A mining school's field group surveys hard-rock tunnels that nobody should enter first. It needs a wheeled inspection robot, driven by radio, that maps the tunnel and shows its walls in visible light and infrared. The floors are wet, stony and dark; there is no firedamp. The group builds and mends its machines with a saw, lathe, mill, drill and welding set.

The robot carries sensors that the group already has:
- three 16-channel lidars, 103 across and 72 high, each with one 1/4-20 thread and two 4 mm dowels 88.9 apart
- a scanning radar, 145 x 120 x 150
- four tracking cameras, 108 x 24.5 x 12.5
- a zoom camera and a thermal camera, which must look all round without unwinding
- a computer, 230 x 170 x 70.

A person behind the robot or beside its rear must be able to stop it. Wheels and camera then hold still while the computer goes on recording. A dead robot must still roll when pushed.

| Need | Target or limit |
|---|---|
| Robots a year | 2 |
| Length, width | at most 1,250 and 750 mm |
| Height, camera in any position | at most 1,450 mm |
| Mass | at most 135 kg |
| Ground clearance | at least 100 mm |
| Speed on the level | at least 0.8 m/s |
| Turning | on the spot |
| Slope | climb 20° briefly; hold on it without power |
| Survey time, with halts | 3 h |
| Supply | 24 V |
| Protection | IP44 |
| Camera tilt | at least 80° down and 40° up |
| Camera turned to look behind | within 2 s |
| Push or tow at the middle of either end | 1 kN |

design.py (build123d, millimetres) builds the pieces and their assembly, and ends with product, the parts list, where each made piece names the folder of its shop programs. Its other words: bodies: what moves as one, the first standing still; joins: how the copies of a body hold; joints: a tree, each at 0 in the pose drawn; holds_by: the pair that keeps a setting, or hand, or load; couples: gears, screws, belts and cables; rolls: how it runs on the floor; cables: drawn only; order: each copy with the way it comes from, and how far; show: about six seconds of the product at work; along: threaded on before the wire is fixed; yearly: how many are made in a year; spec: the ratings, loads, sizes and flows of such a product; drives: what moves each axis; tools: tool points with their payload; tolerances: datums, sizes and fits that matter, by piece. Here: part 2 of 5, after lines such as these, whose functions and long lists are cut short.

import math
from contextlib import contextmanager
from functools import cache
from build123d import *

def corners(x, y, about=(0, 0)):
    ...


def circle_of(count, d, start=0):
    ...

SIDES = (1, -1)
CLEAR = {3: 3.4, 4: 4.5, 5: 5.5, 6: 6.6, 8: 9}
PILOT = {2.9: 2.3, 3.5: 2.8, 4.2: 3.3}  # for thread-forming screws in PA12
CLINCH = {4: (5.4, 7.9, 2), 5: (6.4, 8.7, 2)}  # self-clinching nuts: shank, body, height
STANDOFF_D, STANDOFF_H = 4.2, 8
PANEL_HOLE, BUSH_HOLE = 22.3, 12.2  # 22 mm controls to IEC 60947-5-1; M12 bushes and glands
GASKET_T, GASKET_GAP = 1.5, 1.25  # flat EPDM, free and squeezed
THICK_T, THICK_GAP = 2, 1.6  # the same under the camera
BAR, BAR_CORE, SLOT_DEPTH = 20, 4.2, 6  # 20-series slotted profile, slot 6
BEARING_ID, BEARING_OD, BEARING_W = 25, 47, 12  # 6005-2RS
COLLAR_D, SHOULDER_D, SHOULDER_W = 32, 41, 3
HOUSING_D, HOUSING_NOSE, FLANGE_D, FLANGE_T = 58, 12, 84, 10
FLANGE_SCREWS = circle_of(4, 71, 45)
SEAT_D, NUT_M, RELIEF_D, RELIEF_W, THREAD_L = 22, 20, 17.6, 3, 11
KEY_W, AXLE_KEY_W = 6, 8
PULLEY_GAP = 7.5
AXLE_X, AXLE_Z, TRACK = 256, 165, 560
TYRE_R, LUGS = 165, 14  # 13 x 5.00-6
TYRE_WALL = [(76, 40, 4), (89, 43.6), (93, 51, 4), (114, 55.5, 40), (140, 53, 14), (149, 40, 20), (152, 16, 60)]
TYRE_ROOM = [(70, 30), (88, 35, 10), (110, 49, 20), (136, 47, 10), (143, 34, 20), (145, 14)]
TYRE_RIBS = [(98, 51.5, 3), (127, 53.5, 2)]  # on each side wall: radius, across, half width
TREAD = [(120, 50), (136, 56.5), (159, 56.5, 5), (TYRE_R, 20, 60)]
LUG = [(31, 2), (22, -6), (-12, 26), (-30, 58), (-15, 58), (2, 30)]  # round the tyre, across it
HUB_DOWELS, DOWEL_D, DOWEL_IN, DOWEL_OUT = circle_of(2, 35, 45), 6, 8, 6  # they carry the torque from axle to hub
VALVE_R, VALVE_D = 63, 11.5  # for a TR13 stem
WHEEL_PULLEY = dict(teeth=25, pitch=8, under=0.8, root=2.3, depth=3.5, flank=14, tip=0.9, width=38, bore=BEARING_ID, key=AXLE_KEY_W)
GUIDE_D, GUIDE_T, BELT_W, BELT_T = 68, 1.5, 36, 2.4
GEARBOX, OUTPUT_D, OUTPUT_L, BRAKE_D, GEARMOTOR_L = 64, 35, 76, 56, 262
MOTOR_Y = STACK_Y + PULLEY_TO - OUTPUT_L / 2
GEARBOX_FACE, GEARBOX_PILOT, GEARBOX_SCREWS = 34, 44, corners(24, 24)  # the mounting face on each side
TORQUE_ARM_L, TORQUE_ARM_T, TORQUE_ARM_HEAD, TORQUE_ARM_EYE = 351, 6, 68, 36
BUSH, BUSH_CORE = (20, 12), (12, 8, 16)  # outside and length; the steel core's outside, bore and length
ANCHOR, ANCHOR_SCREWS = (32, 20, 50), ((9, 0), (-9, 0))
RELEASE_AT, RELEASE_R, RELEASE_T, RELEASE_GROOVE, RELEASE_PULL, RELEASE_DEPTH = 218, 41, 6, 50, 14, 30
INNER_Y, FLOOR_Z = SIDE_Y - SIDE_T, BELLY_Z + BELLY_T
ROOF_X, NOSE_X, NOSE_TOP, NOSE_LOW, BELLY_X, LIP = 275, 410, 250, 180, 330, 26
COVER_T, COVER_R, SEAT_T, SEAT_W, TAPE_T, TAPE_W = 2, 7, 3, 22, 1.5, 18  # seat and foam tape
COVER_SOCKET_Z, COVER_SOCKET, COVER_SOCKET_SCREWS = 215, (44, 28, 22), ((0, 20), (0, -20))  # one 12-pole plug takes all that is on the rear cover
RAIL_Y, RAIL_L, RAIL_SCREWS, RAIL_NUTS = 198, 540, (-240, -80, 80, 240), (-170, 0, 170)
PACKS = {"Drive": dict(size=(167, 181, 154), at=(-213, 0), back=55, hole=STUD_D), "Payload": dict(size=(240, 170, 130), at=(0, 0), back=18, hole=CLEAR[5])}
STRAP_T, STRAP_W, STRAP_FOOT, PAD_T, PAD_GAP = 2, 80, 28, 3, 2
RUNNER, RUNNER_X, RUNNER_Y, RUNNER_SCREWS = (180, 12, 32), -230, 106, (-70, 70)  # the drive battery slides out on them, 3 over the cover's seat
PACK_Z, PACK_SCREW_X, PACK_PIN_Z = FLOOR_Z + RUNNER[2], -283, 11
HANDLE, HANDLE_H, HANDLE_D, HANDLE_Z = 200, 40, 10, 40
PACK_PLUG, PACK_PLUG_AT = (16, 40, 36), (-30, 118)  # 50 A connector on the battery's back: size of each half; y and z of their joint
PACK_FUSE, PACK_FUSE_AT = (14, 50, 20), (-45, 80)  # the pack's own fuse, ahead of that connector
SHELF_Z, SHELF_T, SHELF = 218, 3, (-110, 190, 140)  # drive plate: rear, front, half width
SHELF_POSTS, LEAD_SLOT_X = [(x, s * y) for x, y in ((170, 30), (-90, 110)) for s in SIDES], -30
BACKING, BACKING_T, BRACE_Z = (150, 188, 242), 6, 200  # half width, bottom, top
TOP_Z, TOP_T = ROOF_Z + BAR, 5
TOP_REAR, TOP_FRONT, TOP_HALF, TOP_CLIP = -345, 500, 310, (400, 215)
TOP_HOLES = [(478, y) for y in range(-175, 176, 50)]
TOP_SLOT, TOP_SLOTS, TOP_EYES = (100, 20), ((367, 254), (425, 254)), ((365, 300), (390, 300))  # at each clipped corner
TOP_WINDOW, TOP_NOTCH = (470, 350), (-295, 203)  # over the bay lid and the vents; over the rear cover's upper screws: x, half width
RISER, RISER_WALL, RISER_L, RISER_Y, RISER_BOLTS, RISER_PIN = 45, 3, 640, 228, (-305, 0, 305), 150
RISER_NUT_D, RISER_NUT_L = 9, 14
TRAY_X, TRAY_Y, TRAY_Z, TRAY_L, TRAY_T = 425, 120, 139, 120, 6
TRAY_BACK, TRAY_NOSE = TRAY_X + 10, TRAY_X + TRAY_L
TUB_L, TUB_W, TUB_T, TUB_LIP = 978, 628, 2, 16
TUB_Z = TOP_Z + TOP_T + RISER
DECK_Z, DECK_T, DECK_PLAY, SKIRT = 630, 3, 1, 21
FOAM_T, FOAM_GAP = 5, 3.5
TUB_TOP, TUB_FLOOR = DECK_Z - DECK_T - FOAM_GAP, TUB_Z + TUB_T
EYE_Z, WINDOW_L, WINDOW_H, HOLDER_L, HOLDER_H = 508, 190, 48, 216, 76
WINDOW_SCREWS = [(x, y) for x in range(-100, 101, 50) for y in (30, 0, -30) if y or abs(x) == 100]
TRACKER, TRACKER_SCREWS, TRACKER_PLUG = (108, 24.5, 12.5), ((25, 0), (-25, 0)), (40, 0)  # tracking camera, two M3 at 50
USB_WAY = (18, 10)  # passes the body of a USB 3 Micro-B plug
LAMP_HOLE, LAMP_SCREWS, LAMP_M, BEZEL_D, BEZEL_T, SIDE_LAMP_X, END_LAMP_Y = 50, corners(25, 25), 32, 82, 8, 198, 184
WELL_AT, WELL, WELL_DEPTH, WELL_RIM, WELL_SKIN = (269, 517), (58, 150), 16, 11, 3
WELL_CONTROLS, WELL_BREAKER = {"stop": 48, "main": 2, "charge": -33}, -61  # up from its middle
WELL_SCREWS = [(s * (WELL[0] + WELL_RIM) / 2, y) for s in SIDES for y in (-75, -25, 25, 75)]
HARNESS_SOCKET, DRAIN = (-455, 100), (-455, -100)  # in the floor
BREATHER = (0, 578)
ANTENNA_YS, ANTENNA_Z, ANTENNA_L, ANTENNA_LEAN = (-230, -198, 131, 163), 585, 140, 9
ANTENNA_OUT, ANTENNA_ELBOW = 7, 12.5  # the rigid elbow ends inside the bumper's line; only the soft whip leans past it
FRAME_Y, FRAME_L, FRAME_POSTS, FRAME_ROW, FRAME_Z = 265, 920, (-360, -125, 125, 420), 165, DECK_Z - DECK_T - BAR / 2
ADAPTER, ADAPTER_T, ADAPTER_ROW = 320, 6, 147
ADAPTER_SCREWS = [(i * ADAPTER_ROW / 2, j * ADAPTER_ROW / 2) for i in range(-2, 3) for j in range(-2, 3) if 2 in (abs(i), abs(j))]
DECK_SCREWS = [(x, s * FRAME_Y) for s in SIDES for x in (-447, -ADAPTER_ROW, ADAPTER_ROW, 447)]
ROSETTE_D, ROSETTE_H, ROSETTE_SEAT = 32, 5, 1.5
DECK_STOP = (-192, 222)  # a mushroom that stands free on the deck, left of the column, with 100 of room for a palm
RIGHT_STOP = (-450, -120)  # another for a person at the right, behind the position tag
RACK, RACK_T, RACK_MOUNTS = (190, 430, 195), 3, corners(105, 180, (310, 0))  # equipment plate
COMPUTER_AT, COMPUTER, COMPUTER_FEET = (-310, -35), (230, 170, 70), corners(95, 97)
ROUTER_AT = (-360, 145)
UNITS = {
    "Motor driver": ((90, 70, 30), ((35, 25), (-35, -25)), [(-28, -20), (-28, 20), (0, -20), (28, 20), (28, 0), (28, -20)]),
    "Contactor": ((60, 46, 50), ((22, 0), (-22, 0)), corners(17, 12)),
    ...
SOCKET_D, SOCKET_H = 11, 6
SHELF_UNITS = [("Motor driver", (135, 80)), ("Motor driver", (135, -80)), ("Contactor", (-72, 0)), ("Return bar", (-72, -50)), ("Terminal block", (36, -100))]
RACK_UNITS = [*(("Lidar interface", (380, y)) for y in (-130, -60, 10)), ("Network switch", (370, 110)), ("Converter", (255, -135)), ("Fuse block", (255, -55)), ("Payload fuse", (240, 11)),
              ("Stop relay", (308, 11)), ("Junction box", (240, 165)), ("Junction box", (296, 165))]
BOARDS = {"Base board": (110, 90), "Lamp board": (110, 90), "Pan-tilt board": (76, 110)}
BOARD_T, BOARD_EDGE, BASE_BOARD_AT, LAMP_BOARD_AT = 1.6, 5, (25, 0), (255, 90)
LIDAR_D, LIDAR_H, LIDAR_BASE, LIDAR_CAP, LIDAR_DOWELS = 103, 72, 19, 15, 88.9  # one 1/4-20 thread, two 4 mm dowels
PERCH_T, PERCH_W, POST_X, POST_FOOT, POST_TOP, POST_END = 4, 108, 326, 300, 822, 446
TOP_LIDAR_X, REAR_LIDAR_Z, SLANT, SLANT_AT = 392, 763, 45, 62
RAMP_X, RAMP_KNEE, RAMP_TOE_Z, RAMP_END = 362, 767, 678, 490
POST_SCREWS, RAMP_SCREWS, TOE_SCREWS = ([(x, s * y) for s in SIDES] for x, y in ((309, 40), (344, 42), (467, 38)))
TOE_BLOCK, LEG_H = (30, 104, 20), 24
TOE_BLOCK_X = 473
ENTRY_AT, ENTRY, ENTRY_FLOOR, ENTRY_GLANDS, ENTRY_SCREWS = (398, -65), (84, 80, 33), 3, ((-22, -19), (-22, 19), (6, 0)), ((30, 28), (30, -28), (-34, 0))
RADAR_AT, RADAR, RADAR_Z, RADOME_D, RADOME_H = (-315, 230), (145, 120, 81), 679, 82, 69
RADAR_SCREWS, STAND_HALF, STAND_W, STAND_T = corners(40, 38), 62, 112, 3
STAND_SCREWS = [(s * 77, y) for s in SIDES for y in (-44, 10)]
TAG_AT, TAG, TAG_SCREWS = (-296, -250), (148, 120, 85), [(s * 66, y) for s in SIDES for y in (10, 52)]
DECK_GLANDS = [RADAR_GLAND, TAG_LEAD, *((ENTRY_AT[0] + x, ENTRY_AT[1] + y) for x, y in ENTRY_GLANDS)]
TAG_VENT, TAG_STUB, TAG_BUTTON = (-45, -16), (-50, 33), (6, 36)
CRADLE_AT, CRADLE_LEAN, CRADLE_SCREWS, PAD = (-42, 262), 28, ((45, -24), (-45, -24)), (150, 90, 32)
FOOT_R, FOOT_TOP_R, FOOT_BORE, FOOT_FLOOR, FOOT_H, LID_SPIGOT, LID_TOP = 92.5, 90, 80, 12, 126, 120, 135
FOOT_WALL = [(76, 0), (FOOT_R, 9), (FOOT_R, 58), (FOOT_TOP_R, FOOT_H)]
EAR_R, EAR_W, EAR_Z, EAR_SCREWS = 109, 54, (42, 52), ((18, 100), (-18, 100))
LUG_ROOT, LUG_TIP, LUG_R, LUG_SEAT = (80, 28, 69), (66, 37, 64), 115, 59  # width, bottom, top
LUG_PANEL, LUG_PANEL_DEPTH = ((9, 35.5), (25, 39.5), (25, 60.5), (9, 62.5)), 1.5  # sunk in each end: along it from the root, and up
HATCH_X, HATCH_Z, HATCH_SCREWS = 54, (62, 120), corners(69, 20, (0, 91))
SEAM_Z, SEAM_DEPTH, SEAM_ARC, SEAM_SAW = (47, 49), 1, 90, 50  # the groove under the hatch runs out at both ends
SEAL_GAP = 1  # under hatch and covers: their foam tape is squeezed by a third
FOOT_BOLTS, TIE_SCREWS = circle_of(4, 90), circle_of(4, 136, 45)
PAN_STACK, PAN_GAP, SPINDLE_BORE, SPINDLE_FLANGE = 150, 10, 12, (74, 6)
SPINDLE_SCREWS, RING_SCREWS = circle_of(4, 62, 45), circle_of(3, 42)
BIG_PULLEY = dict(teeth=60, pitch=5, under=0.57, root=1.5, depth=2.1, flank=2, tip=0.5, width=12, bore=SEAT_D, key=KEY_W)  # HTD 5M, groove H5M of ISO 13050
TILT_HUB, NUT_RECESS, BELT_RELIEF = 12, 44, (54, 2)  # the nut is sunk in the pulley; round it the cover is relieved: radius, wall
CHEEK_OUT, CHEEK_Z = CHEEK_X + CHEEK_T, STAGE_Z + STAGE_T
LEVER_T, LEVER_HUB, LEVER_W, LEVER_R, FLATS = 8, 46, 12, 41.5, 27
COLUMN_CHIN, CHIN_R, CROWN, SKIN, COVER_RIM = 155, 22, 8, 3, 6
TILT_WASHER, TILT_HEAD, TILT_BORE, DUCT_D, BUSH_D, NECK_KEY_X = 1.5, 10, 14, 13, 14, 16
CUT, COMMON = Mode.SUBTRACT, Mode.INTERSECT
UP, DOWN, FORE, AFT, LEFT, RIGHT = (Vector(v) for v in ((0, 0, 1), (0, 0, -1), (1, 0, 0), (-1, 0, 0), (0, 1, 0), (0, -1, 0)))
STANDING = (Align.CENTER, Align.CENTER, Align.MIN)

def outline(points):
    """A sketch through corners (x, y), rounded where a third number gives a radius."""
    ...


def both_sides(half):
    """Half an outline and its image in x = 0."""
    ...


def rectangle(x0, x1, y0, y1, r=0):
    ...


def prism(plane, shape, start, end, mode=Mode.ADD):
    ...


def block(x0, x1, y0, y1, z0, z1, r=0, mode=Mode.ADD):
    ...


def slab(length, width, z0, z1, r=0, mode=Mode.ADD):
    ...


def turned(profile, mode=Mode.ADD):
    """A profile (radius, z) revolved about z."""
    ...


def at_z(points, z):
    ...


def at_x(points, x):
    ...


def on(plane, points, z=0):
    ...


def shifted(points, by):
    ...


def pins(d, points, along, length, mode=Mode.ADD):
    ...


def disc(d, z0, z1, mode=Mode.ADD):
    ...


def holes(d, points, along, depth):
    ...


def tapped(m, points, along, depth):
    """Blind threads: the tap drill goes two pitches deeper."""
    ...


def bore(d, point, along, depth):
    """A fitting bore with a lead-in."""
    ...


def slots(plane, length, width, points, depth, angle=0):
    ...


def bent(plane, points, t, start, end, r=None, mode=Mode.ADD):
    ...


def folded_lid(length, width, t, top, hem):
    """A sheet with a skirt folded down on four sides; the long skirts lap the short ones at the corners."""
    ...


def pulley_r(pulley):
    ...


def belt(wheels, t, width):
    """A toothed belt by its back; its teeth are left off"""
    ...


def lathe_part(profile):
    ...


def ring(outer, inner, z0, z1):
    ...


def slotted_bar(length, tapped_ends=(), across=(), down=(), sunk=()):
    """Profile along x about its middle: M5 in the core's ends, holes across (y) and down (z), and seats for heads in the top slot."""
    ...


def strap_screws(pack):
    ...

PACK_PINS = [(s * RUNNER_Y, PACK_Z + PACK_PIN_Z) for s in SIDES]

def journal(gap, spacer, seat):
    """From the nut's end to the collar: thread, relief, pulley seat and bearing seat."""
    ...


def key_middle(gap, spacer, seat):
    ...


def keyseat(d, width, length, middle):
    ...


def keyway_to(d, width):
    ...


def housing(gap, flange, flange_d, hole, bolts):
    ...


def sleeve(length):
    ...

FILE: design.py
def across_tyre(half):
    return [*half, *((r, -z, *rest) for r, z, *rest in reversed(half) if z)]


def tyre_lug():
    with BuildPart() as p:
        prism(Plane.YZ, LUG, 110, TYRE_R + 5)
        turned(across_tyre(TREAD), COMMON)
    return p.part


def make_tyre():
    lug = tyre_lug()
    pair = (lug, mirror(lug, Plane.XY))
    with BuildPart() as p:
        turned(across_tyre(TYRE_WALL))
        for r, z, half in TYRE_RIBS:
            with Locations(*[(0, 0, s * z) for s in SIDES]):
                Torus(r, half)
        add([pair[k % 2].rotate(Axis.Z, k * 180 / LUGS, transform=True) for k in range(2 * LUGS)])
        turned(across_tyre(TYRE_ROOM), CUT)
    return p.part


def make_inner_tube():
    with BuildPart() as p:
        skin = [(57, 14, 3), (79, 14, 3), (79, 29, 3), (110, 48, 20), (135, 46, 10), (144.9, 20, 20)]
        turned(across_tyre(skin))
        turned(across_tyre([(58.5, 12.5, 2), (80.5, 12.5, 4), (80.5, 28, 2), (110.5, 46.4, 19), (134, 44.5, 9), (143.4, 19.7, 19)]), CUT)
        pins(VALVE_D - 0.2, [(0, VALVE_R, 13)], UP, 12)
        pins(8, [(0, VALVE_R, 25)], UP, 22)
    return p.part


def make_wheel_belt():
    r = pulley_r(WHEEL_PULLEY)
    return belt([(-AXLE_X, 0, r), (AXLE_X, 0, r)], BELT_T, BELT_W)


def make_gearmotor():
    """Bevel box, planetary head, brushed motor, brake and encoder in a row; z is the hollow output, 0 its middle. It hangs on the axle"""
    with BuildPart() as p:
        slab(GEARBOX, GEARBOX, -GEARBOX_FACE, GEARBOX_FACE, 6)
        disc(GEARBOX_PILOT, -GEARBOX_FACE - 2, GEARBOX_FACE + 2)
        for d, start, end in ((60, GEARBOX / 2, 86), (GEARBOX, 86, 200), (BRAKE_D, 200, 236), (50, 236, GEARMOTOR_L)):
            pins(d, [(-start, 0, 0)], AFT, end - start)
        groove = [(-RELEASE_AT - RELEASE_T / 2 - 0.05, 0, 0)]
        holes(GEARBOX, groove, FORE, RELEASE_T + 0.1)
        pins(RELEASE_GROOVE, groove, FORE, RELEASE_T + 0.1)
        disc(OUTPUT_D + 0.1, -GEARBOX, GEARBOX, CUT)
        disc(48.1, -5.05, 5.05, CUT)
        for s in SIDES:
            holes(6, at_z(GEARBOX_SCREWS, s * GEARBOX_FACE), DOWN * s, 14)
    return p.part


def make_release_lever():
    """The brake's hand release: a ring of ramps that turns about z and lifts the armature; y is up"""
    with BuildPart() as p:
        disc(BRAKE_D + 4, -RELEASE_T / 2, RELEASE_T / 2)
        block(-4, 4, 0, RELEASE_R + 5, -RELEASE_T / 2, RELEASE_T / 2, 3)
        disc(RELEASE_GROOVE + 0.1, -RELEASE_T, RELEASE_T, CUT)
        holes(2.5, [(-4, RELEASE_R, 0)], FORE, 8)
    return p.part


def make_release_bush():
    with BuildPart() as p:
        add(panel_part(22, RELEASE_DEPTH, [(15, 0), (15, 4), (9, 8)]))
        disc(8.1, -RELEASE_DEPTH, 8, CUT)
        disc(14.1, 3 - RELEASE_DEPTH, 6 + RELEASE_PULL - RELEASE_DEPTH, CUT)
    return p.part


def make_release_handle():
    with BuildPart() as p:
        disc(8, -RELEASE_DEPTH, 30)
        disc(14, 3 - RELEASE_DEPTH, 6 - RELEASE_DEPTH)
        prism(Plane.XZ, rectangle(-28, 28, 26, 38, 5), -6, 6)
    return p.part


def make_gearmotor_output():
    half = OUTPUT_L / 2
    with BuildPart() as p:
        disc(OUTPUT_D, -half, half)
        disc(48, -5, 5)
        bore(BEARING_ID, (0, 0, half), DOWN, OUTPUT_L)
        block(0, keyway_to(BEARING_ID, AXLE_KEY_W), -AXLE_KEY_W / 2, AXLE_KEY_W / 2, -half, half, mode=CUT)
    return p.part


def make_torque_arm():
    """Screwed to the gearbox round its pilot"""
    head, eye, tip = TORQUE_ARM_HEAD / 2, TORQUE_ARM_EYE / 2, -TORQUE_ARM_L - TORQUE_ARM_EYE / 2
    with BuildPart() as p:
        half = [(head, head, 8), (-head, head, 60), (tip, eye, 14)]
        prism(Plane.XY, half + [(x, -y, r) for x, y, r in reversed(half)], 0, TORQUE_ARM_T)
        disc(GEARBOX_PILOT + 0.3, 0, TORQUE_ARM_T, CUT)
        holes(CLEAR[6], at_z(GEARBOX_SCREWS, 0), UP, TORQUE_ARM_T)
        holes(BUSH[0], [(-TORQUE_ARM_L, 0, 0)], UP, TORQUE_ARM_T)
    return p.part


def make_torque_bush():
    """Rubber, bonded between two steel sleeves; it lets the gearmotor follow its axle."""
    core, way, length = BUSH_CORE
    with BuildPart() as p:
        disc(BUSH[0] + 0.06, -BUSH[1] / 2, BUSH[1] / 2)
        chamfer(p.edges().filter_by(GeomType.CIRCLE), 0.5)
        disc(core, -length / 2, length / 2)
        disc(way + 0.1, -length, length, CUT)
    return p.part


def make_torque_anchor():
    with BuildPart() as p:
        slab(*ANCHOR[:2], 0, ANCHOR[2])
        tapped(5, at_z(ANCHOR_SCREWS, 0), UP, 14)
        holes(8, [(0, -ANCHOR[1] / 2, AXLE_Z - FLOOR_Z)], LEFT, ANCHOR[1])
    return p.part


# ================================================================ batteries and electrics
def battery_case(pack):
    length, width, height = PACKS[pack]["size"]
    slab(length, width, 0, height, 5)
    fillet(edges().group_by(Axis.Z)[0] + edges().group_by(Axis.Z)[-1], 3)


PAYLOAD_POLES = [(PACKS["Payload"]["size"][0] / 2 - 20, s * 45) for s in SIDES]
PLUG_JOINT = Plane((-(PACKS["Drive"]["size"][0] + PACK_PLUG[0]) / 2, *PACK_PLUG_AT), x_dir=AFT, z_dir=LEFT)
PLUG_NOSE = both_sides([(6, -15), (6, 11), (3, 15)])  # it goes in one way round only


def tray_end(pack):
    return PACKS[pack]["size"][0] / 2 + 0.5 + STRAP_T


def battery_tray(pack):
    end, half = tray_end(pack), PACKS[pack]["size"][1] / 2 + STRAP_FOOT + 2
    bent(Plane.XZ, [(-end, PACKS[pack]["back"]), (-end, 0), (end, 0), (end, 18)], STRAP_T, -half, half)
    holes(PACKS[pack]["hole"], at_z(strap_screws(pack), 0), UP, STRAP_T)


def battery_strap(pack):
    _, width, height = PACKS[pack]["size"]
    side, top, toe = width / 2 + 0.5, height + PAD_GAP, width / 2 + STRAP_FOOT + 2
    with BuildPart() as p:
        bent(Plane.YZ, [(-toe, 0), (-side, 0), (-side, top), (side, top), (side, 0), (toe, 0)], STRAP_T, -STRAP_W / 2, STRAP_W / 2)
        holes(CLEAR[5], at_z(strap_screws(pack), 0), UP, STRAP_T)
    return p.part


def make_drive_battery():
    thick, long, high = PACK_PLUG
    with BuildPart() as p:
        battery_case("Drive")
        prism(PLUG_JOINT, rectangle(-thick / 2 - 1, thick / 2, -high / 2, high / 2), -long, 0)
        back, (y, z) = -PACKS["Drive"]["size"][0] / 2, PACK_FUSE_AT
        block(back - PACK_FUSE[0], back + 3, y - PACK_FUSE[1] / 2, y + PACK_FUSE[1] / 2, z - PACK_FUSE[2] / 2, z + PACK_FUSE[2] / 2, 2)
        prism(PLUG_JOINT, PLUG_NOSE, -15, 0, CUT)
    return p.part


def make_battery_plug():
    thick, long, high = PACK_PLUG
    with BuildPart() as p:
        slab(thick - 1, high, 0, long, 3)
        prism(Plane.XY, PLUG_NOSE, -14, 0)
    return p.part


COVER_SOCKET_PLACE = Plane((BACKING_T + COVER_T - NOSE_X, 0, COVER_SOCKET_Z), x_dir=LEFT, z_dir=FORE)
COVER_PLUG_JOINT = Plane((-COVER_SOCKET[0] / 2, 0, COVER_SOCKET[2] / 2 + 2), x_dir=UP, z_dir=AFT)
COVER_PLUG_L, COVER_PLUG_NOSE = 30, both_sides([(6, -11), (6, 8), (3, 11)])


def make_cover_socket():
    length, width, height = COVER_SOCKET
    with BuildPart() as p:
        slab(24, width + 24, 0, 3, 4)
        slab(length, width, 0, height, 3)
        prism(COVER_PLUG_JOINT, COVER_PLUG_NOSE, -17, 0, CUT)
        holes(CLEAR[4], at_z(COVER_SOCKET_SCREWS, 0), UP, 3)
    return p.part


def make_cover_plug():
    with BuildPart() as p:
        slab(COVER_SOCKET[2] - 5, COVER_SOCKET[1], 0, COVER_PLUG_L, 3)
        prism(Plane.XY, COVER_PLUG_NOSE, -16, 0)
    return p.part


HANDLE_FEET = [(s * HANDLE / 2, HANDLE_Z) for s in SIDES]
PACK_SCREWS = [(PACK_SCREW_X - PACKS["Drive"]["at"][0], s * RUNNER_Y) for s in SIDES]


def make_drive_battery_tray():
    """A drawer: its front slides on to two pins of the bulkhead, two screws hold it down, and its back carries the handle."""
    end = tray_end("Drive")
    with BuildPart() as p:
        battery_tray("Drive")
        holes(CLEAR[6], [(end, y, PACK_PIN_Z) for y, _ in PACK_PINS], AFT, STRAP_T)
        holes(CLEAR[5], at_x(HANDLE_FEET, -end), FORE, STRAP_T)
        holes(CLEAR[5], at_z(PACK_SCREWS, 0), UP, STRAP_T)
    return p.part


def make_battery_runner():
    with BuildPart() as p:
        slab(*RUNNER[:2], 0, RUNNER[2])
        tapped(5, [(x, 0, 0) for x in RUNNER_SCREWS], UP, 12)
        tapped(5, [(PACK_SCREW_X - RUNNER_X, 0, RUNNER[2])], DOWN, 12)
    return p.part


def make_battery_handle():
    half, high = HANDLE / 2, HANDLE_H - HANDLE_D / 2
    with BuildPart() as p:
        with BuildLine() as path:
            FilletPolyline((-half, 0, 0), (-half, 0, high), (half, 0, high), (half, 0, 0), radius=15)
        with BuildSketch() as section:
            with Locations((-half, 0)):
                Circle(HANDLE_D / 2)
        sweep(section.sketch, path.line)
        holes(5, [(s * half, 0, 0) for s in SIDES], UP, 12)
    return p.part


def make_drive_battery_strap():
    return battery_strap("Drive")


def make_payload_battery():
    with BuildPart() as p:
        battery_case("Payload")
        pins(14, at_z(PAYLOAD_POLES, PACKS["Payload"]["size"][2]), UP, SOCKET_H)
    return p.part


def make_payload_battery_tray():
    with BuildPart() as p:
        battery_tray("Payload")
    return p.part


def make_payload_battery_strap():
    return battery_strap("Payload")


def make_battery_pad():
    with BuildPart() as p:
        slab(STRAP_W - 10, 150, 0, PAD_T, 5)
    return p.part


def cased_unit(name):
    (length, width, height), feet, sockets = UNITS[name]
    with BuildPart() as p:
        slab(length, width, 0, height, 4)
        chamfer(p.edges().group_by(Axis.Z)[-1], 1.5)
        pins(SOCKET_D, at_z(sockets, height), UP, SOCKET_H)
        holes(4, at_z(feet, 0), UP, 9)
    return p.part


def board_holes(name):
    return corners(BOARDS[name][0] / 2 - BOARD_EDGE, BOARDS[name][1] / 2 - BOARD_EDGE)


def board(name):
    with BuildPart() as p:
        slab(*BOARDS[name], 0, BOARD_T)
        holes(3.2, at_z(board_holes(name), 0), UP, BOARD_T)
    return p.part


def make_base_board():
    return board("Base board")


def make_lamp_board():
    return board("Lamp board")


def make_pan_tilt_board():
    return board("Pan-tilt board")


def unit_feet(units):
    return [point for name, at in units for point in shifted(UNITS[name][1], at)]


def make_drive_plate():
    with BuildPart() as p:
        block(SHELF[0], SHELF[1], -SHELF[2], SHELF[2], 0, SHELF_T, 8)
        holes(CLEAR[5], at_z(SHELF_POSTS, 0), UP, SHELF_T)
        holes(CLEAR[4], at_z(unit_feet(SHELF_UNITS), 0), UP, SHELF_T)
        holes(STANDOFF_D, at_z(shifted(board_holes("Base board"), BASE_BOARD_AT), 0), UP, SHELF_T)
        slots(Plane.XY, 50, 26, [(LEAD_SLOT_X, s * MOTOR_Y) for s in SIDES], SHELF_T, 90)
    return p.part


# ================================================================ top plate and front tray
RISER_SCREWS, RISER_PINS = [(x, s * RISER_Y) for x in RISER_BOLTS for s in SIDES], [(s * RISER_PIN, s * RISER_Y) for s in SIDES]


def make_top_plate():
    clip_x, clip_y = TOP_CLIP
    slope = math.degrees(math.atan2(TOP_HALF - clip_y, TOP_FRONT - clip_x))
    with BuildPart() as p:
        half = [(TOP_REAR, -TOP_HALF, 15), (clip_x, -TOP_HALF, 15), (TOP_FRONT, -clip_y, 15)]
        prism(Plane.XY, half + [(x, -y, r) for x, y, r in reversed(half)], 0, TOP_T)
        for s in SIDES:
            slots(Plane.XY, *TOP_SLOT, [(x, s * y) for x, y in TOP_SLOTS], TOP_T, -s * slope)
            holes(8, [(x, s * y, 0) for x, y in TOP_EYES], UP, TOP_T)
        holes(14, at_z(TOP_HOLES, 0), UP, TOP_T)
        slab(*TOP_WINDOW, 0, TOP_T, 15, CUT)
        block(2 * TOP_REAR, TOP_NOTCH[0], -TOP_NOTCH[1], TOP_NOTCH[1], 0, TOP_T, 8, CUT)
        holes(CLEAR[5], [(x, s * y, 0) for s in SIDES for x, y in [(TRAY_X, TRAY_Y), *((x, RAIL_Y) for x in RAIL_NUTS)]], UP, TOP_T)
        holes(CLEAR[6], at_z(RISER_SCREWS + RISER_PINS, 0), UP, TOP_T)
    return p.part


def make_riser():
    """Screwed to the enclosure from within, and to the top plate from below, where a key reaches."""
    inside = RISER / 2 - RISER_WALL
    with BuildPart() as p:
        prism(Plane.YZ, rectangle(-RISER / 2, RISER / 2, -RISER / 2, RISER / 2), -RISER_L / 2, RISER_L / 2)
        prism(Plane.YZ, rectangle(-inside, inside, -inside, inside), -RISER_L / 2, RISER_L / 2, CUT)
        for x in RISER_BOLTS:
            for s in SIDES:
                bore(RISER_NUT_D, (x, 0, s * RISER / 2), DOWN * s, RISER_WALL)
        holes(DOWEL_D, [(RISER_PIN, 0, -RISER / 2)], UP, RISER_WALL)
    return p.part


HANGER_L, NOSE_BAR_L = TOP_Z - TRAY_Z - BAR / 2, 2 * TRAY_Y + BAR
HANGER_BRACE = BRACE_Z - TOP_Z + HANGER_L / 2
ARM_X = TRAY_X + (TRAY_L - BAR) / 2
ARM_CROSS, ARM_HANGER = TRAY_BACK - ARM_X, TRAY_X - ARM_X


def make_tray_hanger():
    return slotted_bar(HANGER_L, tapped_ends=SIDES, down=[HANGER_BRACE])


def make_brace_spacer():
    """Between hanger and nose: a knock on the bumper goes into the chassis"""
    return ring(18, 5.3, 0, TRAY_X - BAR / 2 - NOSE_X)


def make_tray_arm():
    """Runs under its hanger, and is screwed into the hanger's core."""
    return slotted_bar(TRAY_L, tapped_ends=[1], across=[ARM_CROSS], down=[ARM_HANGER])


def make_tray_cross_bar():
    return slotted_bar(2 * TRAY_Y - BAR, tapped_ends=SIDES)


def make_tray_nose_bar():
    """Lies across the ends of both arms."""
    return slotted_bar(NOSE_BAR_L, down=(-TRAY_Y, TRAY_Y))


def make_tray_panel():
    """Lies in the slots of the four bars round it."""
    x, y, lap = (TRAY_NOSE - TRAY_BACK - BAR) / 2, TRAY_Y - BAR / 2, SLOT_DEPTH - 0.3
    with BuildPart() as p:
        slab(2 * (x + lap), 2 * y - 0.6, 0, TRAY_T)
        slab(2 * x - 0.6, 2 * (y + lap), 0, TRAY_T)
    return p.part


# ================================================================ enclosure
def wall(way, along=0, z=EYE_Z):
    """A plane on the outside of the wall that faces that way; y is up."""
    x_dir = UP.cross(way)
    return Plane(way * (TUB_L if way.X else TUB_W) * 0.5 + x_dir * along + UP * z, x_dir=x_dir, z_dir=way)


WINDOWS = [wall(way) for way in (FORE, AFT, LEFT, RIGHT)]
LAMPS = [wall(way, s * END_LAMP_Y) for way in (FORE, AFT) for s in SIDES] + [wall(LEFT, -SIDE_LAMP_X), wall(RIGHT, SIDE_LAMP_X)]


def rear_wall(y, z):
    return wall(AFT, -y, z)


def wall_openings(*ways):
    """The camera's window and the lamps' holes in the walls that face these ways."""
    for plane in (plane for plane in WINDOWS if plane.z_dir in ways):
        prism(plane, rectangle(-WINDOW_L / 2, WINDOW_L / 2, -WINDOW_H / 2, WINDOW_H / 2, 2), -TUB_T, 0, CUT)
        holes(CLEAR[3], on(plane, WINDOW_SCREWS), -plane.z_dir, TUB_T)
    for plane in (plane for plane in LAMPS if plane.z_dir in ways):
        holes(LAMP_HOLE, [plane.origin], -plane.z_dir, TUB_T)
        holes(CLEAR[3], on(plane, LAMP_SCREWS), -plane.z_dir, TUB_T)

def make_enclosure_tub():
    """Floor and long walls in one sheet; the end walls are TIG welded in, the corner reliefs filled and the seams dressed."""
    posts = [(x, s * FRAME_Y) for x in FRAME_POSTS for s in SIDES]
    feet = posts + RACK_MOUNTS + shifted(COMPUTER_FEET, COMPUTER_AT)
    side = [(TUB_W / 2, TUB_Z), (TUB_W / 2, TUB_TOP), (TUB_W / 2 - TUB_LIP, TUB_TOP)]
    with BuildPart() as p:
        bent(Plane.YZ, both_sides(side)[3:] + side, TUB_T, -TUB_L / 2, TUB_L / 2)
        wall_openings(LEFT, RIGHT)
        holes(CLEAR[5], at_z(feet, TUB_Z), UP, TUB_T)
        holes(CLINCH[5][0], at_z(shifted(strap_screws("Payload"), PACKS["Payload"]["at"]), TUB_Z), UP, TUB_T)
        holes(CLEAR[4], at_z(unit_feet([("Router", ROUTER_AT)]), TUB_Z), UP, TUB_T)
        holes(CLEAR[6], at_z(RISER_SCREWS, TUB_Z), UP, TUB_T)
        holes(16.2, at_z([HARNESS_SOCKET], TUB_Z), UP, TUB_T)
        holes(BUSH_HOLE, at_z([DRAIN], TUB_Z), UP, TUB_T)
    return p.part


def end_wall(end):
    """Stands on the tub's floor between its walls; its lip lies between theirs."""
    x, half, lip = end * TUB_L / 2, TUB_W / 2 - TUB_T, TUB_W / 2 - TUB_LIP - 0.5
    prism(Plane.YZ, both_sides([(half, TUB_FLOOR, TUB_T), (half, TUB_TOP - 2 * TUB_T - 1)]), *sorted((x, x - end * TUB_T)))
    bent(Plane.XZ, [(x, TUB_TOP - 20), (x, TUB_TOP), (x - end * TUB_LIP, TUB_TOP)][::end], TUB_T, -lip, lip)
    wall_openings(FORE * end)


def make_front_wall():
    with BuildPart() as p:
        end_wall(1)
    return p.part


WELL_FACE = rear_wall(*WELL_AT)
WELL_MOUTH = rectangle(-WELL[0] / 2, WELL[0] / 2, -WELL[1] / 2, WELL[1] / 2, 8)


def make_rear_wall():
    with BuildPart() as p:
        end_wall(-1)
        prism(WELL_FACE, WELL_MOUTH, -TUB_T, 0, CUT)
        holes(CLEAR[3], on(WELL_FACE, WELL_SCREWS), FORE, TUB_T)
        holes(BUSH_HOLE, [rear_wall(*BREATHER).origin], FORE, TUB_T)
        holes(8.2, [rear_wall(y, ANTENNA_Z).origin for y in ANTENNA_YS], FORE, TUB_T)
    return p.part


def well_flange(z0, z1):
    slab(WELL[0] + 2 * WELL_RIM, WELL[1] + 2 * WELL_RIM, z0, z1, 8)


def make_control_well():
    """z = 0 is the outside of the wall"""
    top = -TUB_T - GASKET_GAP
    with BuildPart() as p:
        well_flange(top - 4, top)
        slab(WELL[0] + 2 * WELL_SKIN, WELL[1] + 2 * WELL_SKIN, -WELL_DEPTH - WELL_SKIN, top, 8 + WELL_SKIN)
        pins(8, at_z(WELL_SCREWS, top), DOWN, 13)
        prism(Plane.XY, WELL_MOUTH, -WELL_DEPTH, 0, CUT)
        holes(PILOT[2.9], at_z(WELL_SCREWS, top), DOWN, 11)
        holes(PANEL_HOLE + 0.2, [(0, y, -WELL_DEPTH) for y in WELL_CONTROLS.values()], DOWN, WELL_SKIN)
        holes(BUSH_HOLE + 0.2, [(0, WELL_BREAKER, -WELL_DEPTH)], DOWN, WELL_SKIN)
    return p.part


def make_well_gasket():
    with BuildPart() as p:
        well_flange(0, GASKET_T)
        prism(Plane.XY, WELL_MOUTH, 0, GASKET_T, CUT)
        holes(CLEAR[3], at_z(WELL_SCREWS, 0), UP, GASKET_T)
    return p.part


DECK_NUTS = ADAPTER_SCREWS + POST_SCREWS + shifted(STAND_SCREWS, RADAR_AT)


def make_deck():
    rim = 2 * (DECK_T + DECK_PLAY)
    with BuildPart() as p:
        folded_lid(TUB_L + rim, TUB_W + rim, DECK_T, DECK_Z, DECK_Z - SKIRT)
        for d, points in ((CLEAR[5], DECK_SCREWS + TOE_SCREWS), (CLINCH[5][0], DECK_NUTS),
                          (CLEAR[4], shifted(ENTRY_SCREWS, ENTRY_AT) + shifted(TAG_SCREWS, TAG_AT) + shifted(CRADLE_SCREWS, CRADLE_AT)),
                          (BUSH_HOLE, DECK_GLANDS), (PANEL_HOLE, [DECK_STOP, RIGHT_STOP]), (120, [(0, 0)])):
            holes(d, at_z(points, DECK_Z), DOWN, DECK_T)
    return p.part


def make_deck_gasket():
    with BuildPart() as p:
        slab(TUB_L - 8, TUB_W - 8, 0, FOAM_T, 4)
        slab(TUB_L - 2 * TUB_LIP, TUB_W - 2 * TUB_LIP, 0, FOAM_T, 2, CUT)
    return p.part


ROSETTE = [(ROSETTE_D / 2, 0), (ROSETTE_D / 2, 1), (12.5, 3.5), (8, ROSETTE_H)]
ROSETTE_BORE = [(5.5, ROSETTE_H), (5.5, ROSETTE_SEAT), (CLEAR[5] / 2, ROSETTE_SEAT), (CLEAR[5] / 2, 0)]


def make_deck_rosette():
    return lathe_part(ROSETTE + ROSETTE_BORE)


def make_rosette_gasket():
    """Under a rosette, which has a nylon washer under its screw"""
    return ring(ROSETTE_D - 2, CLEAR[5], 0, GASKET_T)


def make_frame_rail():
    return slotted_bar(FRAME_L, across=(-FRAME_ROW, FRAME_ROW), sunk=FRAME_POSTS)


POST_L = FRAME_Z - BAR / 2 - TUB_FLOOR


def make_frame_post():
    return slotted_bar(POST_L, tapped_ends=SIDES)


def make_frame_cross_bar():
    return slotted_bar(2 * FRAME_Y - BAR, tapped_ends=SIDES, across=(-FRAME_ROW, FRAME_ROW))


def make_frame_tie():
    return slotted_bar(2 * FRAME_ROW - BAR, tapped_ends=SIDES)


def make_adapter_plate():
    with BuildPart() as p:
        slab(ADAPTER, ADAPTER, 0, ADAPTER_T, 4)
        holes(CLEAR[5], at_z(ADAPTER_SCREWS, 0), UP, ADAPTER_T)
        holes(CLEAR[8], at_z(FOOT_BOLTS, 0), UP, ADAPTER_T)
        disc(30, 0, ADAPTER_T, CUT)
    return p.part


def make_adapter_gasket():
    with BuildPart() as p:
        slab(ADAPTER, ADAPTER, 0, THICK_T, 4)
        holes(CLEAR[5], at_z(ADAPTER_SCREWS, 0), UP, THICK_T)
        slab(4 * ADAPTER_ROW - ADAPTER, 4 * ADAPTER_ROW - ADAPTER, 0, THICK_T, 10, CUT)
    return p.part


def make_foot_gasket():
    with BuildPart() as p:
        disc(2 * FOOT_WALL[0][0], 0, THICK_T)
        holes(CLEAR[8], at_z(FOOT_BOLTS, 0), UP, THICK_T)
        disc(70, 0, THICK_T, CUT)
    return p.part


def usb_way(z0, z1):
    (x, y), (length, width) = TRACKER_PLUG, USB_WAY
    block(x - length / 2, x + length / 2, y - width / 2, y + width / 2, z0, z1, 2, CUT)


def make_camera_gasket():
    """Behind a tracking camera, round its plug and screws"""
    with BuildPart() as p:
        slab(*TRACKER[:2], 0, GASKET_T, 7)
        holes(CLEAR[3], at_z(TRACKER_SCREWS, 0), UP, GASKET_T)
        usb_way(0, GASKET_T)
    return p.part


def make_window_gasket():
    with BuildPart() as p:
        slab(HOLDER_L, HOLDER_H, 0, GASKET_T, 5)
        holes(CLEAR[3], at_z(WINDOW_SCREWS, 0), UP, GASKET_T)
        slab(WINDOW_L, WINDOW_H, 0, GASKET_T, 2, CUT)
    return p.part


HOLDER_SEAT = TRACKER[2] + 0.5 + GASKET_GAP
HOLDER_BACK = HOLDER_SEAT + 4


def make_camera_holder():
    """Its face, at z = 0, is the black ground of the window."""
    with BuildPart() as p:
        slab(HOLDER_L, HOLDER_H, -10, 0, 5)
        slab(WINDOW_L - 2, WINDOW_H, -10, -3, 4, CUT)
        slab(TRACKER[0] + 9, TRACKER[1] + 9, -HOLDER_BACK, 0, 10)
        slab(TRACKER[0] + 1, TRACKER[1] + 1, -HOLDER_SEAT, 0, 7, CUT)
        holes(PILOT[2.9], at_z(WINDOW_SCREWS, 0), DOWN, 10)
        holes(CLEAR[3], at_z(TRACKER_SCREWS, 0), DOWN, HOLDER_BACK)
        usb_way(-HOLDER_BACK, 0)
    return p.part


def make_tracking_camera():
    with BuildPart() as p:
        slab(*TRACKER[:2], 0, TRACKER[2], 7)
        fillet(p.edges().group_by(Axis.Z)[-1], 1.5)
        holes(13, [(s * 32, 0, TRACKER[2]) for s in SIDES], DOWN, 1.5)
        holes(3, at_z(TRACKER_SCREWS, 0), UP, 5.5)
    return p.part


BEZEL_NOSE = TUB_T + GASKET_GAP
BEZEL = [(BEZEL_D / 2 - 0.5, -BEZEL_T), (BEZEL_D / 2, 0.5 - BEZEL_T), (BEZEL_D / 2, 0), (LAMP_HOLE / 2 - 0.3, 0), (LAMP_HOLE / 2 - 0.3, BEZEL_NOSE - 0.5), (LAMP_HOLE / 2 - 0.8, BEZEL_NOSE)]


def make_lamp_bezel():
    with BuildPart() as p:
        turned([*BEZEL, (LAMP_M / 2, BEZEL_NOSE), (LAMP_M / 2, -BEZEL_T)])
        holes(3, at_z(LAMP_SCREWS, 0), DOWN, BEZEL_T)
    return p.part


def make_lamp_gasket():
    with BuildPart() as p:
        disc(BEZEL_D, 0, GASKET_T)
        disc(LAMP_HOLE, 0, GASKET_T, CUT)
        holes(CLEAR[3], at_z(LAMP_SCREWS, 0), UP, GASKET_T)
    return p.part


LAMP_BACK = 30


def make_lamp():
    with BuildPart() as p:
        disc(LAMP_M, 0, BEZEL_T + BEZEL_NOSE - 0.5)
        disc(30, -LAMP_BACK, 0)
        for z in range(0, LAMP_BACK - 2, 6):
            disc(48, -z - 3, -z)
        holes(8, at_z(circle_of(6, 19) + [(0, 0)], BEZEL_T + BEZEL_NOSE), DOWN, 1.5)
    return p.part


def make_equipment_plate():
    with BuildPart() as p:
        block(RACK[0], RACK[1], -RACK[2], RACK[2], 0, RACK_T, 8)
        holes(CLEAR[5], at_z(RACK_MOUNTS, 0), UP, RACK_T)
        holes(CLEAR[4], at_z(unit_feet(RACK_UNITS), 0), UP, RACK_T)
        holes(STANDOFF_D, at_z(shifted(board_holes("Lamp board"), LAMP_BOARD_AT), 0), UP, RACK_T)
    return p.part


COMPUTER_PORTS = [(x, y) for x in (95, -95) for y in (-66, -44, -22, 0, 22, 44, 66)]


def make_computer():
    length, width, height = COMPUTER
    with BuildPart() as p:
        slab(length, width + 44, 0, 3, 6)
        slab(length, width, 0, height, 4)
        with BuildSketch(Plane.XY.offset(height)):
            with GridLocations(0, 12, 1, 13):
                Rectangle(length - 70, 7)
        extrude(amount=-16, mode=CUT)
        pins(SOCKET_D, at_z(COMPUTER_PORTS, height), UP, SOCKET_H)
        holes(CLEAR[5], at_z(COMPUTER_FEET, 0), UP, 3)
    return p.part


# ================================================================ sensors on the deck
RAMP_TOE = RAMP_X + (RAMP_KNEE - RAMP_TOE_Z) / math.tan(math.radians(SLANT))
RAMP_WAY = Vector(math.cos(math.radians(SLANT)), 0, -math.sin(math.radians(SLANT)))
LIDAR_SEATS = {
    "top": Plane((TOP_LIDAR_X, 0, POST_TOP), x_dir=(0.5, math.sin(math.pi / 3), 0), z_dir=UP),
    "rear": Plane((POST_X, 0, REAR_LIDAR_Z), x_dir=LEFT, z_dir=AFT),
    "slanted": Plane(Vector(RAMP_X, 0, RAMP_KNEE) + RAMP_WAY * SLANT_AT, x_dir=LEFT, z_dir=RAMP_WAY.cross(LEFT)),
}
DOWELS = [(s * LIDAR_DOWELS / 2, 0) for s in SIDES]


def lidar_seat(seat):
    holes(6.8, [seat.origin], -seat.z_dir, PERCH_T)
    holes(4, on(seat, DOWELS), -seat.z_dir, PERCH_T)


def make_lidar_post():
    with BuildPart() as p:
        bent(Plane.XZ, [(POST_END, POST_TOP), (POST_X, POST_TOP), (POST_X, DECK_Z + PERCH_T), (POST_FOOT, DECK_Z + PERCH_T)], PERCH_T, -PERCH_W / 2, PERCH_W / 2)
        prism(Plane.XY, [(0, -PERCH_W / 2), (POST_END, -PERCH_W / 2, 50), (POST_END, PERCH_W / 2, 50), (0, PERCH_W / 2)], DECK_Z, POST_TOP, COMMON)
        lidar_seat(LIDAR_SEATS["top"])
        lidar_seat(LIDAR_SEATS["rear"])
        holes(CLEAR[5], at_z(POST_SCREWS, DECK_Z) + at_z(RAMP_SCREWS, POST_TOP - PERCH_T), UP, PERCH_T)
    return p.part


def make_lidar_ramp():
    under = POST_TOP - PERCH_T
    with BuildPart() as p:
        line = [(RAMP_END, RAMP_TOE_Z), (RAMP_TOE, RAMP_TOE_Z), (RAMP_X, RAMP_KNEE), (RAMP_X, under), (POST_X + 2 * PERCH_T + 0.5, under)]
        bent(Plane.XZ, line, PERCH_T, -PERCH_W / 2, PERCH_W / 2)
        lidar_seat(LIDAR_SEATS["slanted"])
        holes(CLINCH[5][0], at_z(RAMP_SCREWS, under), DOWN, PERCH_T)
        holes(CLEAR[5], at_z(TOE_SCREWS, RAMP_TOE_Z), DOWN, PERCH_T)
    return p.part


def make_ramp_block():
    with BuildPart() as p:
        slab(*TOE_BLOCK[:2], 0, TOE_BLOCK[2])
        holes(CLEAR[5], [(x - TOE_BLOCK_X, y, 0) for x, y in TOE_SCREWS], UP, TOE_BLOCK[2])
    return p.part


LIDAR_LEAD = (LIDAR_D / 2 + 16, 0, 10)


def make_lidar_base():
    with BuildPart() as p:
        disc(LIDAR_D, 0, LIDAR_BASE)
        chamfer(p.edges().group_by(Axis.Z)[0], 1)
        disc(12, LIDAR_BASE, LIDAR_H - LIDAR_CAP)
        pins(11, [LIDAR_LEAD], AFT, 18)
        holes(6.35, [(0, 0, 0)], UP, 10)
        holes(4.05, at_z(DOWELS, 0), UP, 4.3)
    return p.part


def make_lidar_window():
    return ring(LIDAR_D - 2, LIDAR_D - 6, LIDAR_BASE, LIDAR_H - LIDAR_CAP)


def make_lidar_cap():
    return lathe_part([(0, LIDAR_H - LIDAR_CAP), (LIDAR_D / 2, LIDAR_H - LIDAR_CAP), (LIDAR_D / 2, LIDAR_H, 3), (0, LIDAR_H)])


def make_lidar_rotor():
    """Lens frame with the emitter and the receiver side by side"""
    with BuildPart() as p:
        disc(90, LIDAR_BASE + 0.1, LIDAR_H - LIDAR_CAP - 0.1)
        block(34, 46, -45, 45, LIDAR_BASE + 4, LIDAR_H, mode=CUT)
        pins(22, [(34, s * 13, LIDAR_H / 2 + 3) for s in SIDES], FORE, 3)
        disc(12.1, 0, LIDAR_H, CUT)
    return p.part


def make_entry_hood():
    """A guard round the glands of the three lidar leads."""
    length, width, height = ENTRY
    with BuildPart() as p:
        slab(length, width, 0, height, 10)
        slab(length - 10, width - 10, ENTRY_FLOOR, height, 6, CUT)
        fillet(p.edges().group_by(Axis.Z)[-1], 1.5)
        pins(9, at_z(ENTRY_SCREWS, 0), UP, 13)
        holes(PILOT[4.2], at_z(ENTRY_SCREWS, 0), UP, 11)
        holes(20, at_z(ENTRY_GLANDS, 0), UP, ENTRY_FLOOR)
        for x, y in ENTRY_GLANDS:  # drains, level with the deck
            block(x - 2.5, x + 2.5, y, math.copysign(width, y), 0, ENTRY_FLOOR + 1, mode=CUT)
    return p.part


def make_radar_stand():
    high, toe = RADAR_Z - DECK_Z - STAND_T, STAND_HALF + 25
    with BuildPart() as p:
        inner = STAND_HALF - STAND_T
        bent(Plane.XZ, [(-toe, 0), (-inner, 0), (-inner, high), (inner, high), (inner, 0), (toe, 0)], STAND_T, -STAND_W / 2, STAND_W / 2)
        holes(CLEAR[5], at_z(STAND_SCREWS, 0) + at_z(RADAR_SCREWS, high), UP, STAND_T)
    return p.part


RADAR_LEAD = (-RADAR[0] / 2 - 30, -25, 45)


def make_radar():
    with BuildPart() as p:
        slab(*RADAR[:2], 0, RADAR[2], 4)
        chamfer(p.edges().group_by(Axis.Z)[-1], 1.5)
        disc(RADOME_D + 14, RADAR[2], RADAR[2] + 3)
        holes(5, at_z(RADAR_SCREWS, 0), UP, 11)
    return p.part


def make_radar_plug():
    with BuildPart() as p:
        pins(16, [(-RADAR[0] / 2, *RADAR_LEAD[1:])], AFT, 18)
        pins(11, [RADAR_LEAD], FORE, 14)
    return p.part


def make_radome():
    return lathe_part([(0, 3), (RADOME_D / 2, 3), (RADOME_D / 2 - 1, RADOME_H, 5), (0, RADOME_H)])


TAG_MODULE = (70, 50, 20)


def make_tag_housing():
    """Open below; holds the radio position tag under its roof."""
    length, width, height = TAG
    with BuildPart() as p:
        slab(length, width, 0, height, 4)
        fillet(p.edges().group_by(Axis.Z)[-1], 2)
        slab(length - 2 * SKIN, width - 2 * SKIN, 0, height - SKIN, 2, CUT)
        pins(12, at_z(TAG_SCREWS, 0), UP, height - 1)
        pins(9, [(20 + s * 28, 0, height - 1) for s in SIDES], DOWN, 11)
        holes(PILOT[4.2], at_z(TAG_SCREWS, 0), UP, 13)
        holes(PILOT[3.5], [(20 + s * 28, 0, height - 12) for s in SIDES], UP, 9.5)
        holes(12.4, [(*TAG_VENT, height)], DOWN, SKIN)
        holes(8.4, [(*TAG_STUB, height)], DOWN, SKIN)
        holes(PANEL_HOLE + 0.2, [(TAG_BUTTON[0], -width / 2, TAG_BUTTON[1])], LEFT, SKIN)
    return p.part


def make_position_tag():
    with BuildPart() as p:
        slab(TAG_MODULE[0], TAG_MODULE[1], -2, 0, 4)
        slab(TAG_MODULE[0] - 26, TAG_MODULE[1], -TAG_MODULE[2], 0, 4)
        holes(4, [(s * 28, 0, 0) for s in SIDES], DOWN, 2)
    return p.part


PAD_SEAT = Plane((0, -8, 14), x_dir=FORE, z_dir=(0, -math.cos(math.radians(CRADLE_LEAN)), math.sin(math.radians(CRADLE_LEAN))))


def make_cradle():
    """A leaning pocket for the hand controller."""
    with BuildPart() as p:
        block(-60, 60, -44, 36, 0, 6, 6)
        prism(PAD_SEAT, rectangle(-60, 60, -4, 62, 4), -5, 0)
        prism(PAD_SEAT, rectangle(-PAD[0] / 2 - 3.5, PAD[0] / 2 + 3.5, -4, 18, 3), -5, PAD[2] + 3.5)
        prism(Plane.YZ, [(-36, 1), (30, 1), (22, 62), (-6, 12), (-36, 26)], -50, 50)
        prism(PAD_SEAT, rectangle(-PAD[0] / 2 - 0.5, PAD[0] / 2 + 0.5, 0, 90), 0, PAD[2] + 0.5, CUT)
        pins(10, at_z(CRADLE_SCREWS, 0), UP, 14)
        holes(PILOT[4.2], at_z(CRADLE_SCREWS, 0), UP, 12)
    return p.part


def make_hand_controller():
    length, width, height = PAD
    with BuildPart() as p:
        prism(Plane.XY, both_sides([(30, 18, 10), (42, 0, 8), (length / 2, 0, 12), (length / 2, width - 10, 22), (35, width, 30)]), 0, height)
        fillet(p.edges().group_by(Axis.Z)[-1], 6)
        pins(32, [(s * 46, 60, height) for s in SIDES], UP, 2)
        pins(9, [(s * 46, 60, height) for s in SIDES], UP, 12)
        pins(18, [(s * 46, 60, height + 12) for s in SIDES], UP, 4)
        pins(9, [(x, 34, height) for x in (-45, -27, 27, 45)], UP, 3)
    return p.part


def make_rod_antenna():
    """z leaves the wall, y is up."""
    lean = Vector(0, math.cos(math.radians(ANTENNA_LEAN)), math.sin(math.radians(ANTENNA_LEAN)))
    with BuildPart() as p:
        disc(8, -10, 0)
        disc(13, 0, ANTENNA_ELBOW)
        with Locations(Plane((0, 0, ANTENNA_OUT), z_dir=lean).location):
            Cone(5.2, 4.5, ANTENNA_L, align=STANDING)
        fillet(p.edges().sort_by(Axis.Y)[-1], 2)
    return p.part


# ================================================================ camera foot
FOOT_OUTSIDE = [*FOOT_WALL[:2], (FOOT_R, EAR_Z[0]), (EAR_R, EAR_Z[0]), (EAR_R, EAR_Z[1]), (FOOT_R, EAR_Z[1]), *FOOT_WALL[2:]]
FOOT_INSIDE = [(FOOT_BORE + 0.6, FOOT_H), (FOOT_BORE, FOOT_H - 0.6), (FOOT_BORE, FOOT_FLOOR)]
EAR_ROOT_R, TIE_SEAT = 10.5, 6


def foot_ears():
    with BuildSketch() as sketch:
        Circle(EAR_R)
        Rectangle(EAR_W, 3 * EAR_R, mode=COMMON)
        Circle(FOOT_R - 0.05)
        fillet([v for v in sketch.vertices() if abs(abs(v.X) - EAR_W / 2) < 0.1 and abs(v.Y) < FOOT_R], EAR_ROOT_R)
    return sketch.sketch


SEAM_PATH = FOOT_R - SEAM_DEPTH + SEAM_SAW / 2


def foot_seam():
    with BuildSketch() as sketch:
        with BuildLine(mode=Mode.PRIVATE) as path:
            CenterArc((0, 0), SEAM_PATH, -SEAM_ARC / 2, SEAM_ARC)
        SlotArc(path.edge(), SEAM_SAW)
    return sketch.sketch


def make_camera_foot():
    with BuildPart() as p:
        turned([(0, 0), *FOOT_WALL, (0, FOOT_H)])
        prism(Plane.XY, foot_ears(), *EAR_Z)
        turned([(0, FOOT_H), *FOOT_INSIDE, (0, FOOT_FLOOR)], CUT)
        block(HATCH_X, EAR_R, -EAR_R, EAR_R, *HATCH_Z, mode=CUT)
        prism(Plane.XY, foot_seam(), *SEAM_Z, CUT)
        tapped(3, at_x(HATCH_SCREWS, HATCH_X), AFT, 7)
        holes(4, [(s * x, s * y, EAR_Z[0]) for x, y in EAR_SCREWS for s in SIDES], UP, EAR_Z[1] - EAR_Z[0])
        holes(8, at_z(FOOT_BOLTS, 0), UP, FOOT_FLOOR)
        holes(CLEAR[5], at_z(TIE_SCREWS, 0), UP, FOOT_FLOOR)
        holes(10, at_z(TIE_SCREWS, 0), UP, TIE_SEAT)
        disc(16, 0, FOOT_FLOOR, CUT)
    return p.part


HATCH_SEAT = HATCH_X + 3


def make_foot_hatch():
    with BuildPart() as p:
        turned([(0, 0), *FOOT_WALL, (0, FOOT_H)])
        block(HATCH_X + SEAL_GAP, EAR_R, -74, 74, HATCH_Z[0] + SEAL_GAP, HATCH_Z[1] - SEAL_GAP, mode=COMMON)
        pins(6, at_x(HATCH_SCREWS, HATCH_X), FORE, SEAL_GAP + 0.5)
        with BuildSketch(Plane.XY.offset(HATCH_Z[0] + 4)):
            Circle(FOOT_TOP_R - SKIN)
            Rectangle(2 * EAR_R, 116, mode=COMMON)
        extrude(amount=HATCH_Z[1] - HATCH_Z[0] - 8, mode=CUT)
        holes(CLEAR[3], at_x(HATCH_SCREWS, HATCH_X), FORE, 20)
        holes(7, at_x(HATCH_SCREWS, HATCH_SEAT), FORE, 20)
    return p.part


def make_hatch_tape():
    """Round the hatch's seat"""
    with BuildPart() as p:
        turned(rectangle(FOOT_BORE + 0.5, FOOT_BORE + 5, *HATCH_Z))
        block(HATCH_X, EAR_R, -EAR_R, EAR_R, *HATCH_Z, mode=COMMON)
        block(HATCH_X + TAPE_T, EAR_R, -EAR_R, EAR_R, HATCH_Z[0] + TAPE_T, HATCH_Z[1] - TAPE_T, mode=CUT)
    return p.part


def make_foot_lug():
    """A grip that slides over an ear of the foot; it stands out along y."""
    with BuildPart() as p:
        ends = [Plane.XZ.offset(-y) * outline(rectangle(-w / 2, w / 2, z0, z1, 4)) for y, (w, z0, z1) in ((80, LUG_ROOT), (LUG_R + 1, LUG_TIP))]
        loft(ends)
        disc(2 * LUG_R, 0, FOOT_H, COMMON)
        disc(2 * FOOT_R + 0.4, 0, FOOT_H, CUT)
        with BuildSketch(Plane.XY.offset(EAR_Z[0] - 0.4)):
            Polygon(*both_sides([(EAR_W / 2 + 8, 70), (EAR_W / 2 + 8, 86), (EAR_W / 2 + 0.5, 96), (EAR_W / 2 + 0.5, LUG_R)]), align=None)
            Circle(EAR_R + 0.5, mode=COMMON)
        extrude(amount=EAR_Z[1] - EAR_Z[0] + 0.4, mode=CUT)
        holes(CLEAR[4], at_z(EAR_SCREWS, EAR_Z[1]), UP, 30)
        holes(8.4, at_z(EAR_SCREWS, LUG_SEAT), UP, 30)
        block(-16, 16, LUG_R - 2, LUG_R + 1, 45, 47.5, mode=CUT)
        for s in SIDES:
            root, tip = Vector(s * LUG_ROOT[0] / 2, 80), Vector(s * LUG_TIP[0] / 2, LUG_R + 1)
            end = Plane(root, x_dir=tip - root, z_dir=(tip - root).cross(UP))
            prism(end, [(*at, 2) for at in LUG_PANEL], -LUG_PANEL_DEPTH, LUG_PANEL_DEPTH, CUT)
    return p.part


LID_OUTSIDE = [(FOOT_BORE - 0.7, LID_SPIGOT), (FOOT_BORE - 0.05, LID_SPIGOT + 0.65), (FOOT_BORE - 0.05, FOOT_H), (FOOT_TOP_R - 0.3, FOOT_H), (FOOT_TOP_R - 2.5, LID_TOP - 3),
               (FOOT_TOP_R - 8, LID_TOP)]
LID_SEAT = LID_TOP - SPINDLE_FLANGE[1]
LID_BORE = [(SPINDLE_FLANGE[0] / 2 + 0.6, LID_TOP), (SPINDLE_FLANGE[0] / 2, LID_TOP - 0.6), (SPINDLE_FLANGE[0] / 2, LID_SEAT), (10, LID_SEAT), (10, LID_SPIGOT)]


def make_foot_lid():
    with BuildPart() as p:
        turned(LID_OUTSIDE + LID_BORE)
        tapped(5, at_z(TIE_SCREWS, LID_SPIGOT), UP, 10)
        tapped(3, at_z(RING_SCREWS, LID_SPIGOT), UP, 6.5)
        holes(CLEAR[5], at_z(SPINDLE_SCREWS, LID_SPIGOT), UP, LID_SEAT - LID_SPIGOT)
    return p.part


# ================================================================ pan and tilt drives
PAN_JOURNAL, TILT_JOURNAL = (PAN_GAP, PULLEY_GAP, BIG_PULLEY["width"]), (2 * (CHEEK_OUT - BEARING_W), TILT_WASHER, TILT_HUB)
PAN_HOUSING, SHORT_KEY = (PAN_GAP, PAN_STACK - CHEEK_Z - FLANGE_T, FLANGE_D), 10
SPINDLE_SEAT = PAN_STACK - LID_TOP
SPINDLE_END = SPINDLE_SEAT + SPINDLE_FLANGE[1]
SPINDLE = [*journal(*PAN_JOURNAL), (COLLAR_D / 2, SPINDLE_SEAT), (SPINDLE_FLANGE[0] / 2 - 0.03, SPINDLE_SEAT),
           (SPINDLE_FLANGE[0] / 2 - 0.03, SPINDLE_END - 0.6), (SPINDLE_FLANGE[0] / 2 - 0.6, SPINDLE_END)]
TILT_SHAFT = [*journal(*TILT_JOURNAL), (COLLAR_D / 2, TILT_HEAD - 0.5), (COLLAR_D / 2 - 0.5, TILT_HEAD)]


def make_pan_spindle():
    with BuildPart() as p:
        turned([(SPINDLE_BORE / 2, SPINDLE[0][1]), *SPINDLE, (SPINDLE_BORE / 2, SPINDLE_END)])
        keyseat(SEAT_D, KEY_W, SHORT_KEY, key_middle(*PAN_JOURNAL))
        holes(5, at_z(SPINDLE_SCREWS, SPINDLE_END), DOWN, SPINDLE_FLANGE[1])
    return p.part


def make_pan_hub():
    return housing(*PAN_HOUSING, 6, FLANGE_SCREWS)


def make_pan_sleeve():
    return sleeve(PAN_GAP)


TILT_BORE_END = -CHEEK_OUT - 8


def make_tilt_shaft():
    """Hollow from its head to the neck's duct; x points up the neck."""
    with BuildPart() as p:
        turned([(0, TILT_SHAFT[0][1]), *TILT_SHAFT, (0, TILT_HEAD)])
        disc(TILT_BORE, TILT_BORE_END, TILT_HEAD, CUT)
        keyseat(SEAT_D, KEY_W, SHORT_KEY, key_middle(*TILT_JOURNAL))
        keyseat(BEARING_ID, KEY_W, SHORT_KEY, -CHEEK_OUT - NECK_KEY_X)
        holes(DUCT_D - 1, [(0, 0, -CHEEK_OUT)], FORE, COLLAR_D)
        for s in SIDES:
            block(-COLLAR_D, COLLAR_D, s * FLATS / 2, s * COLLAR_D, TILT_HEAD - LEVER_T, TILT_HEAD, mode=CUT)
    return p.part
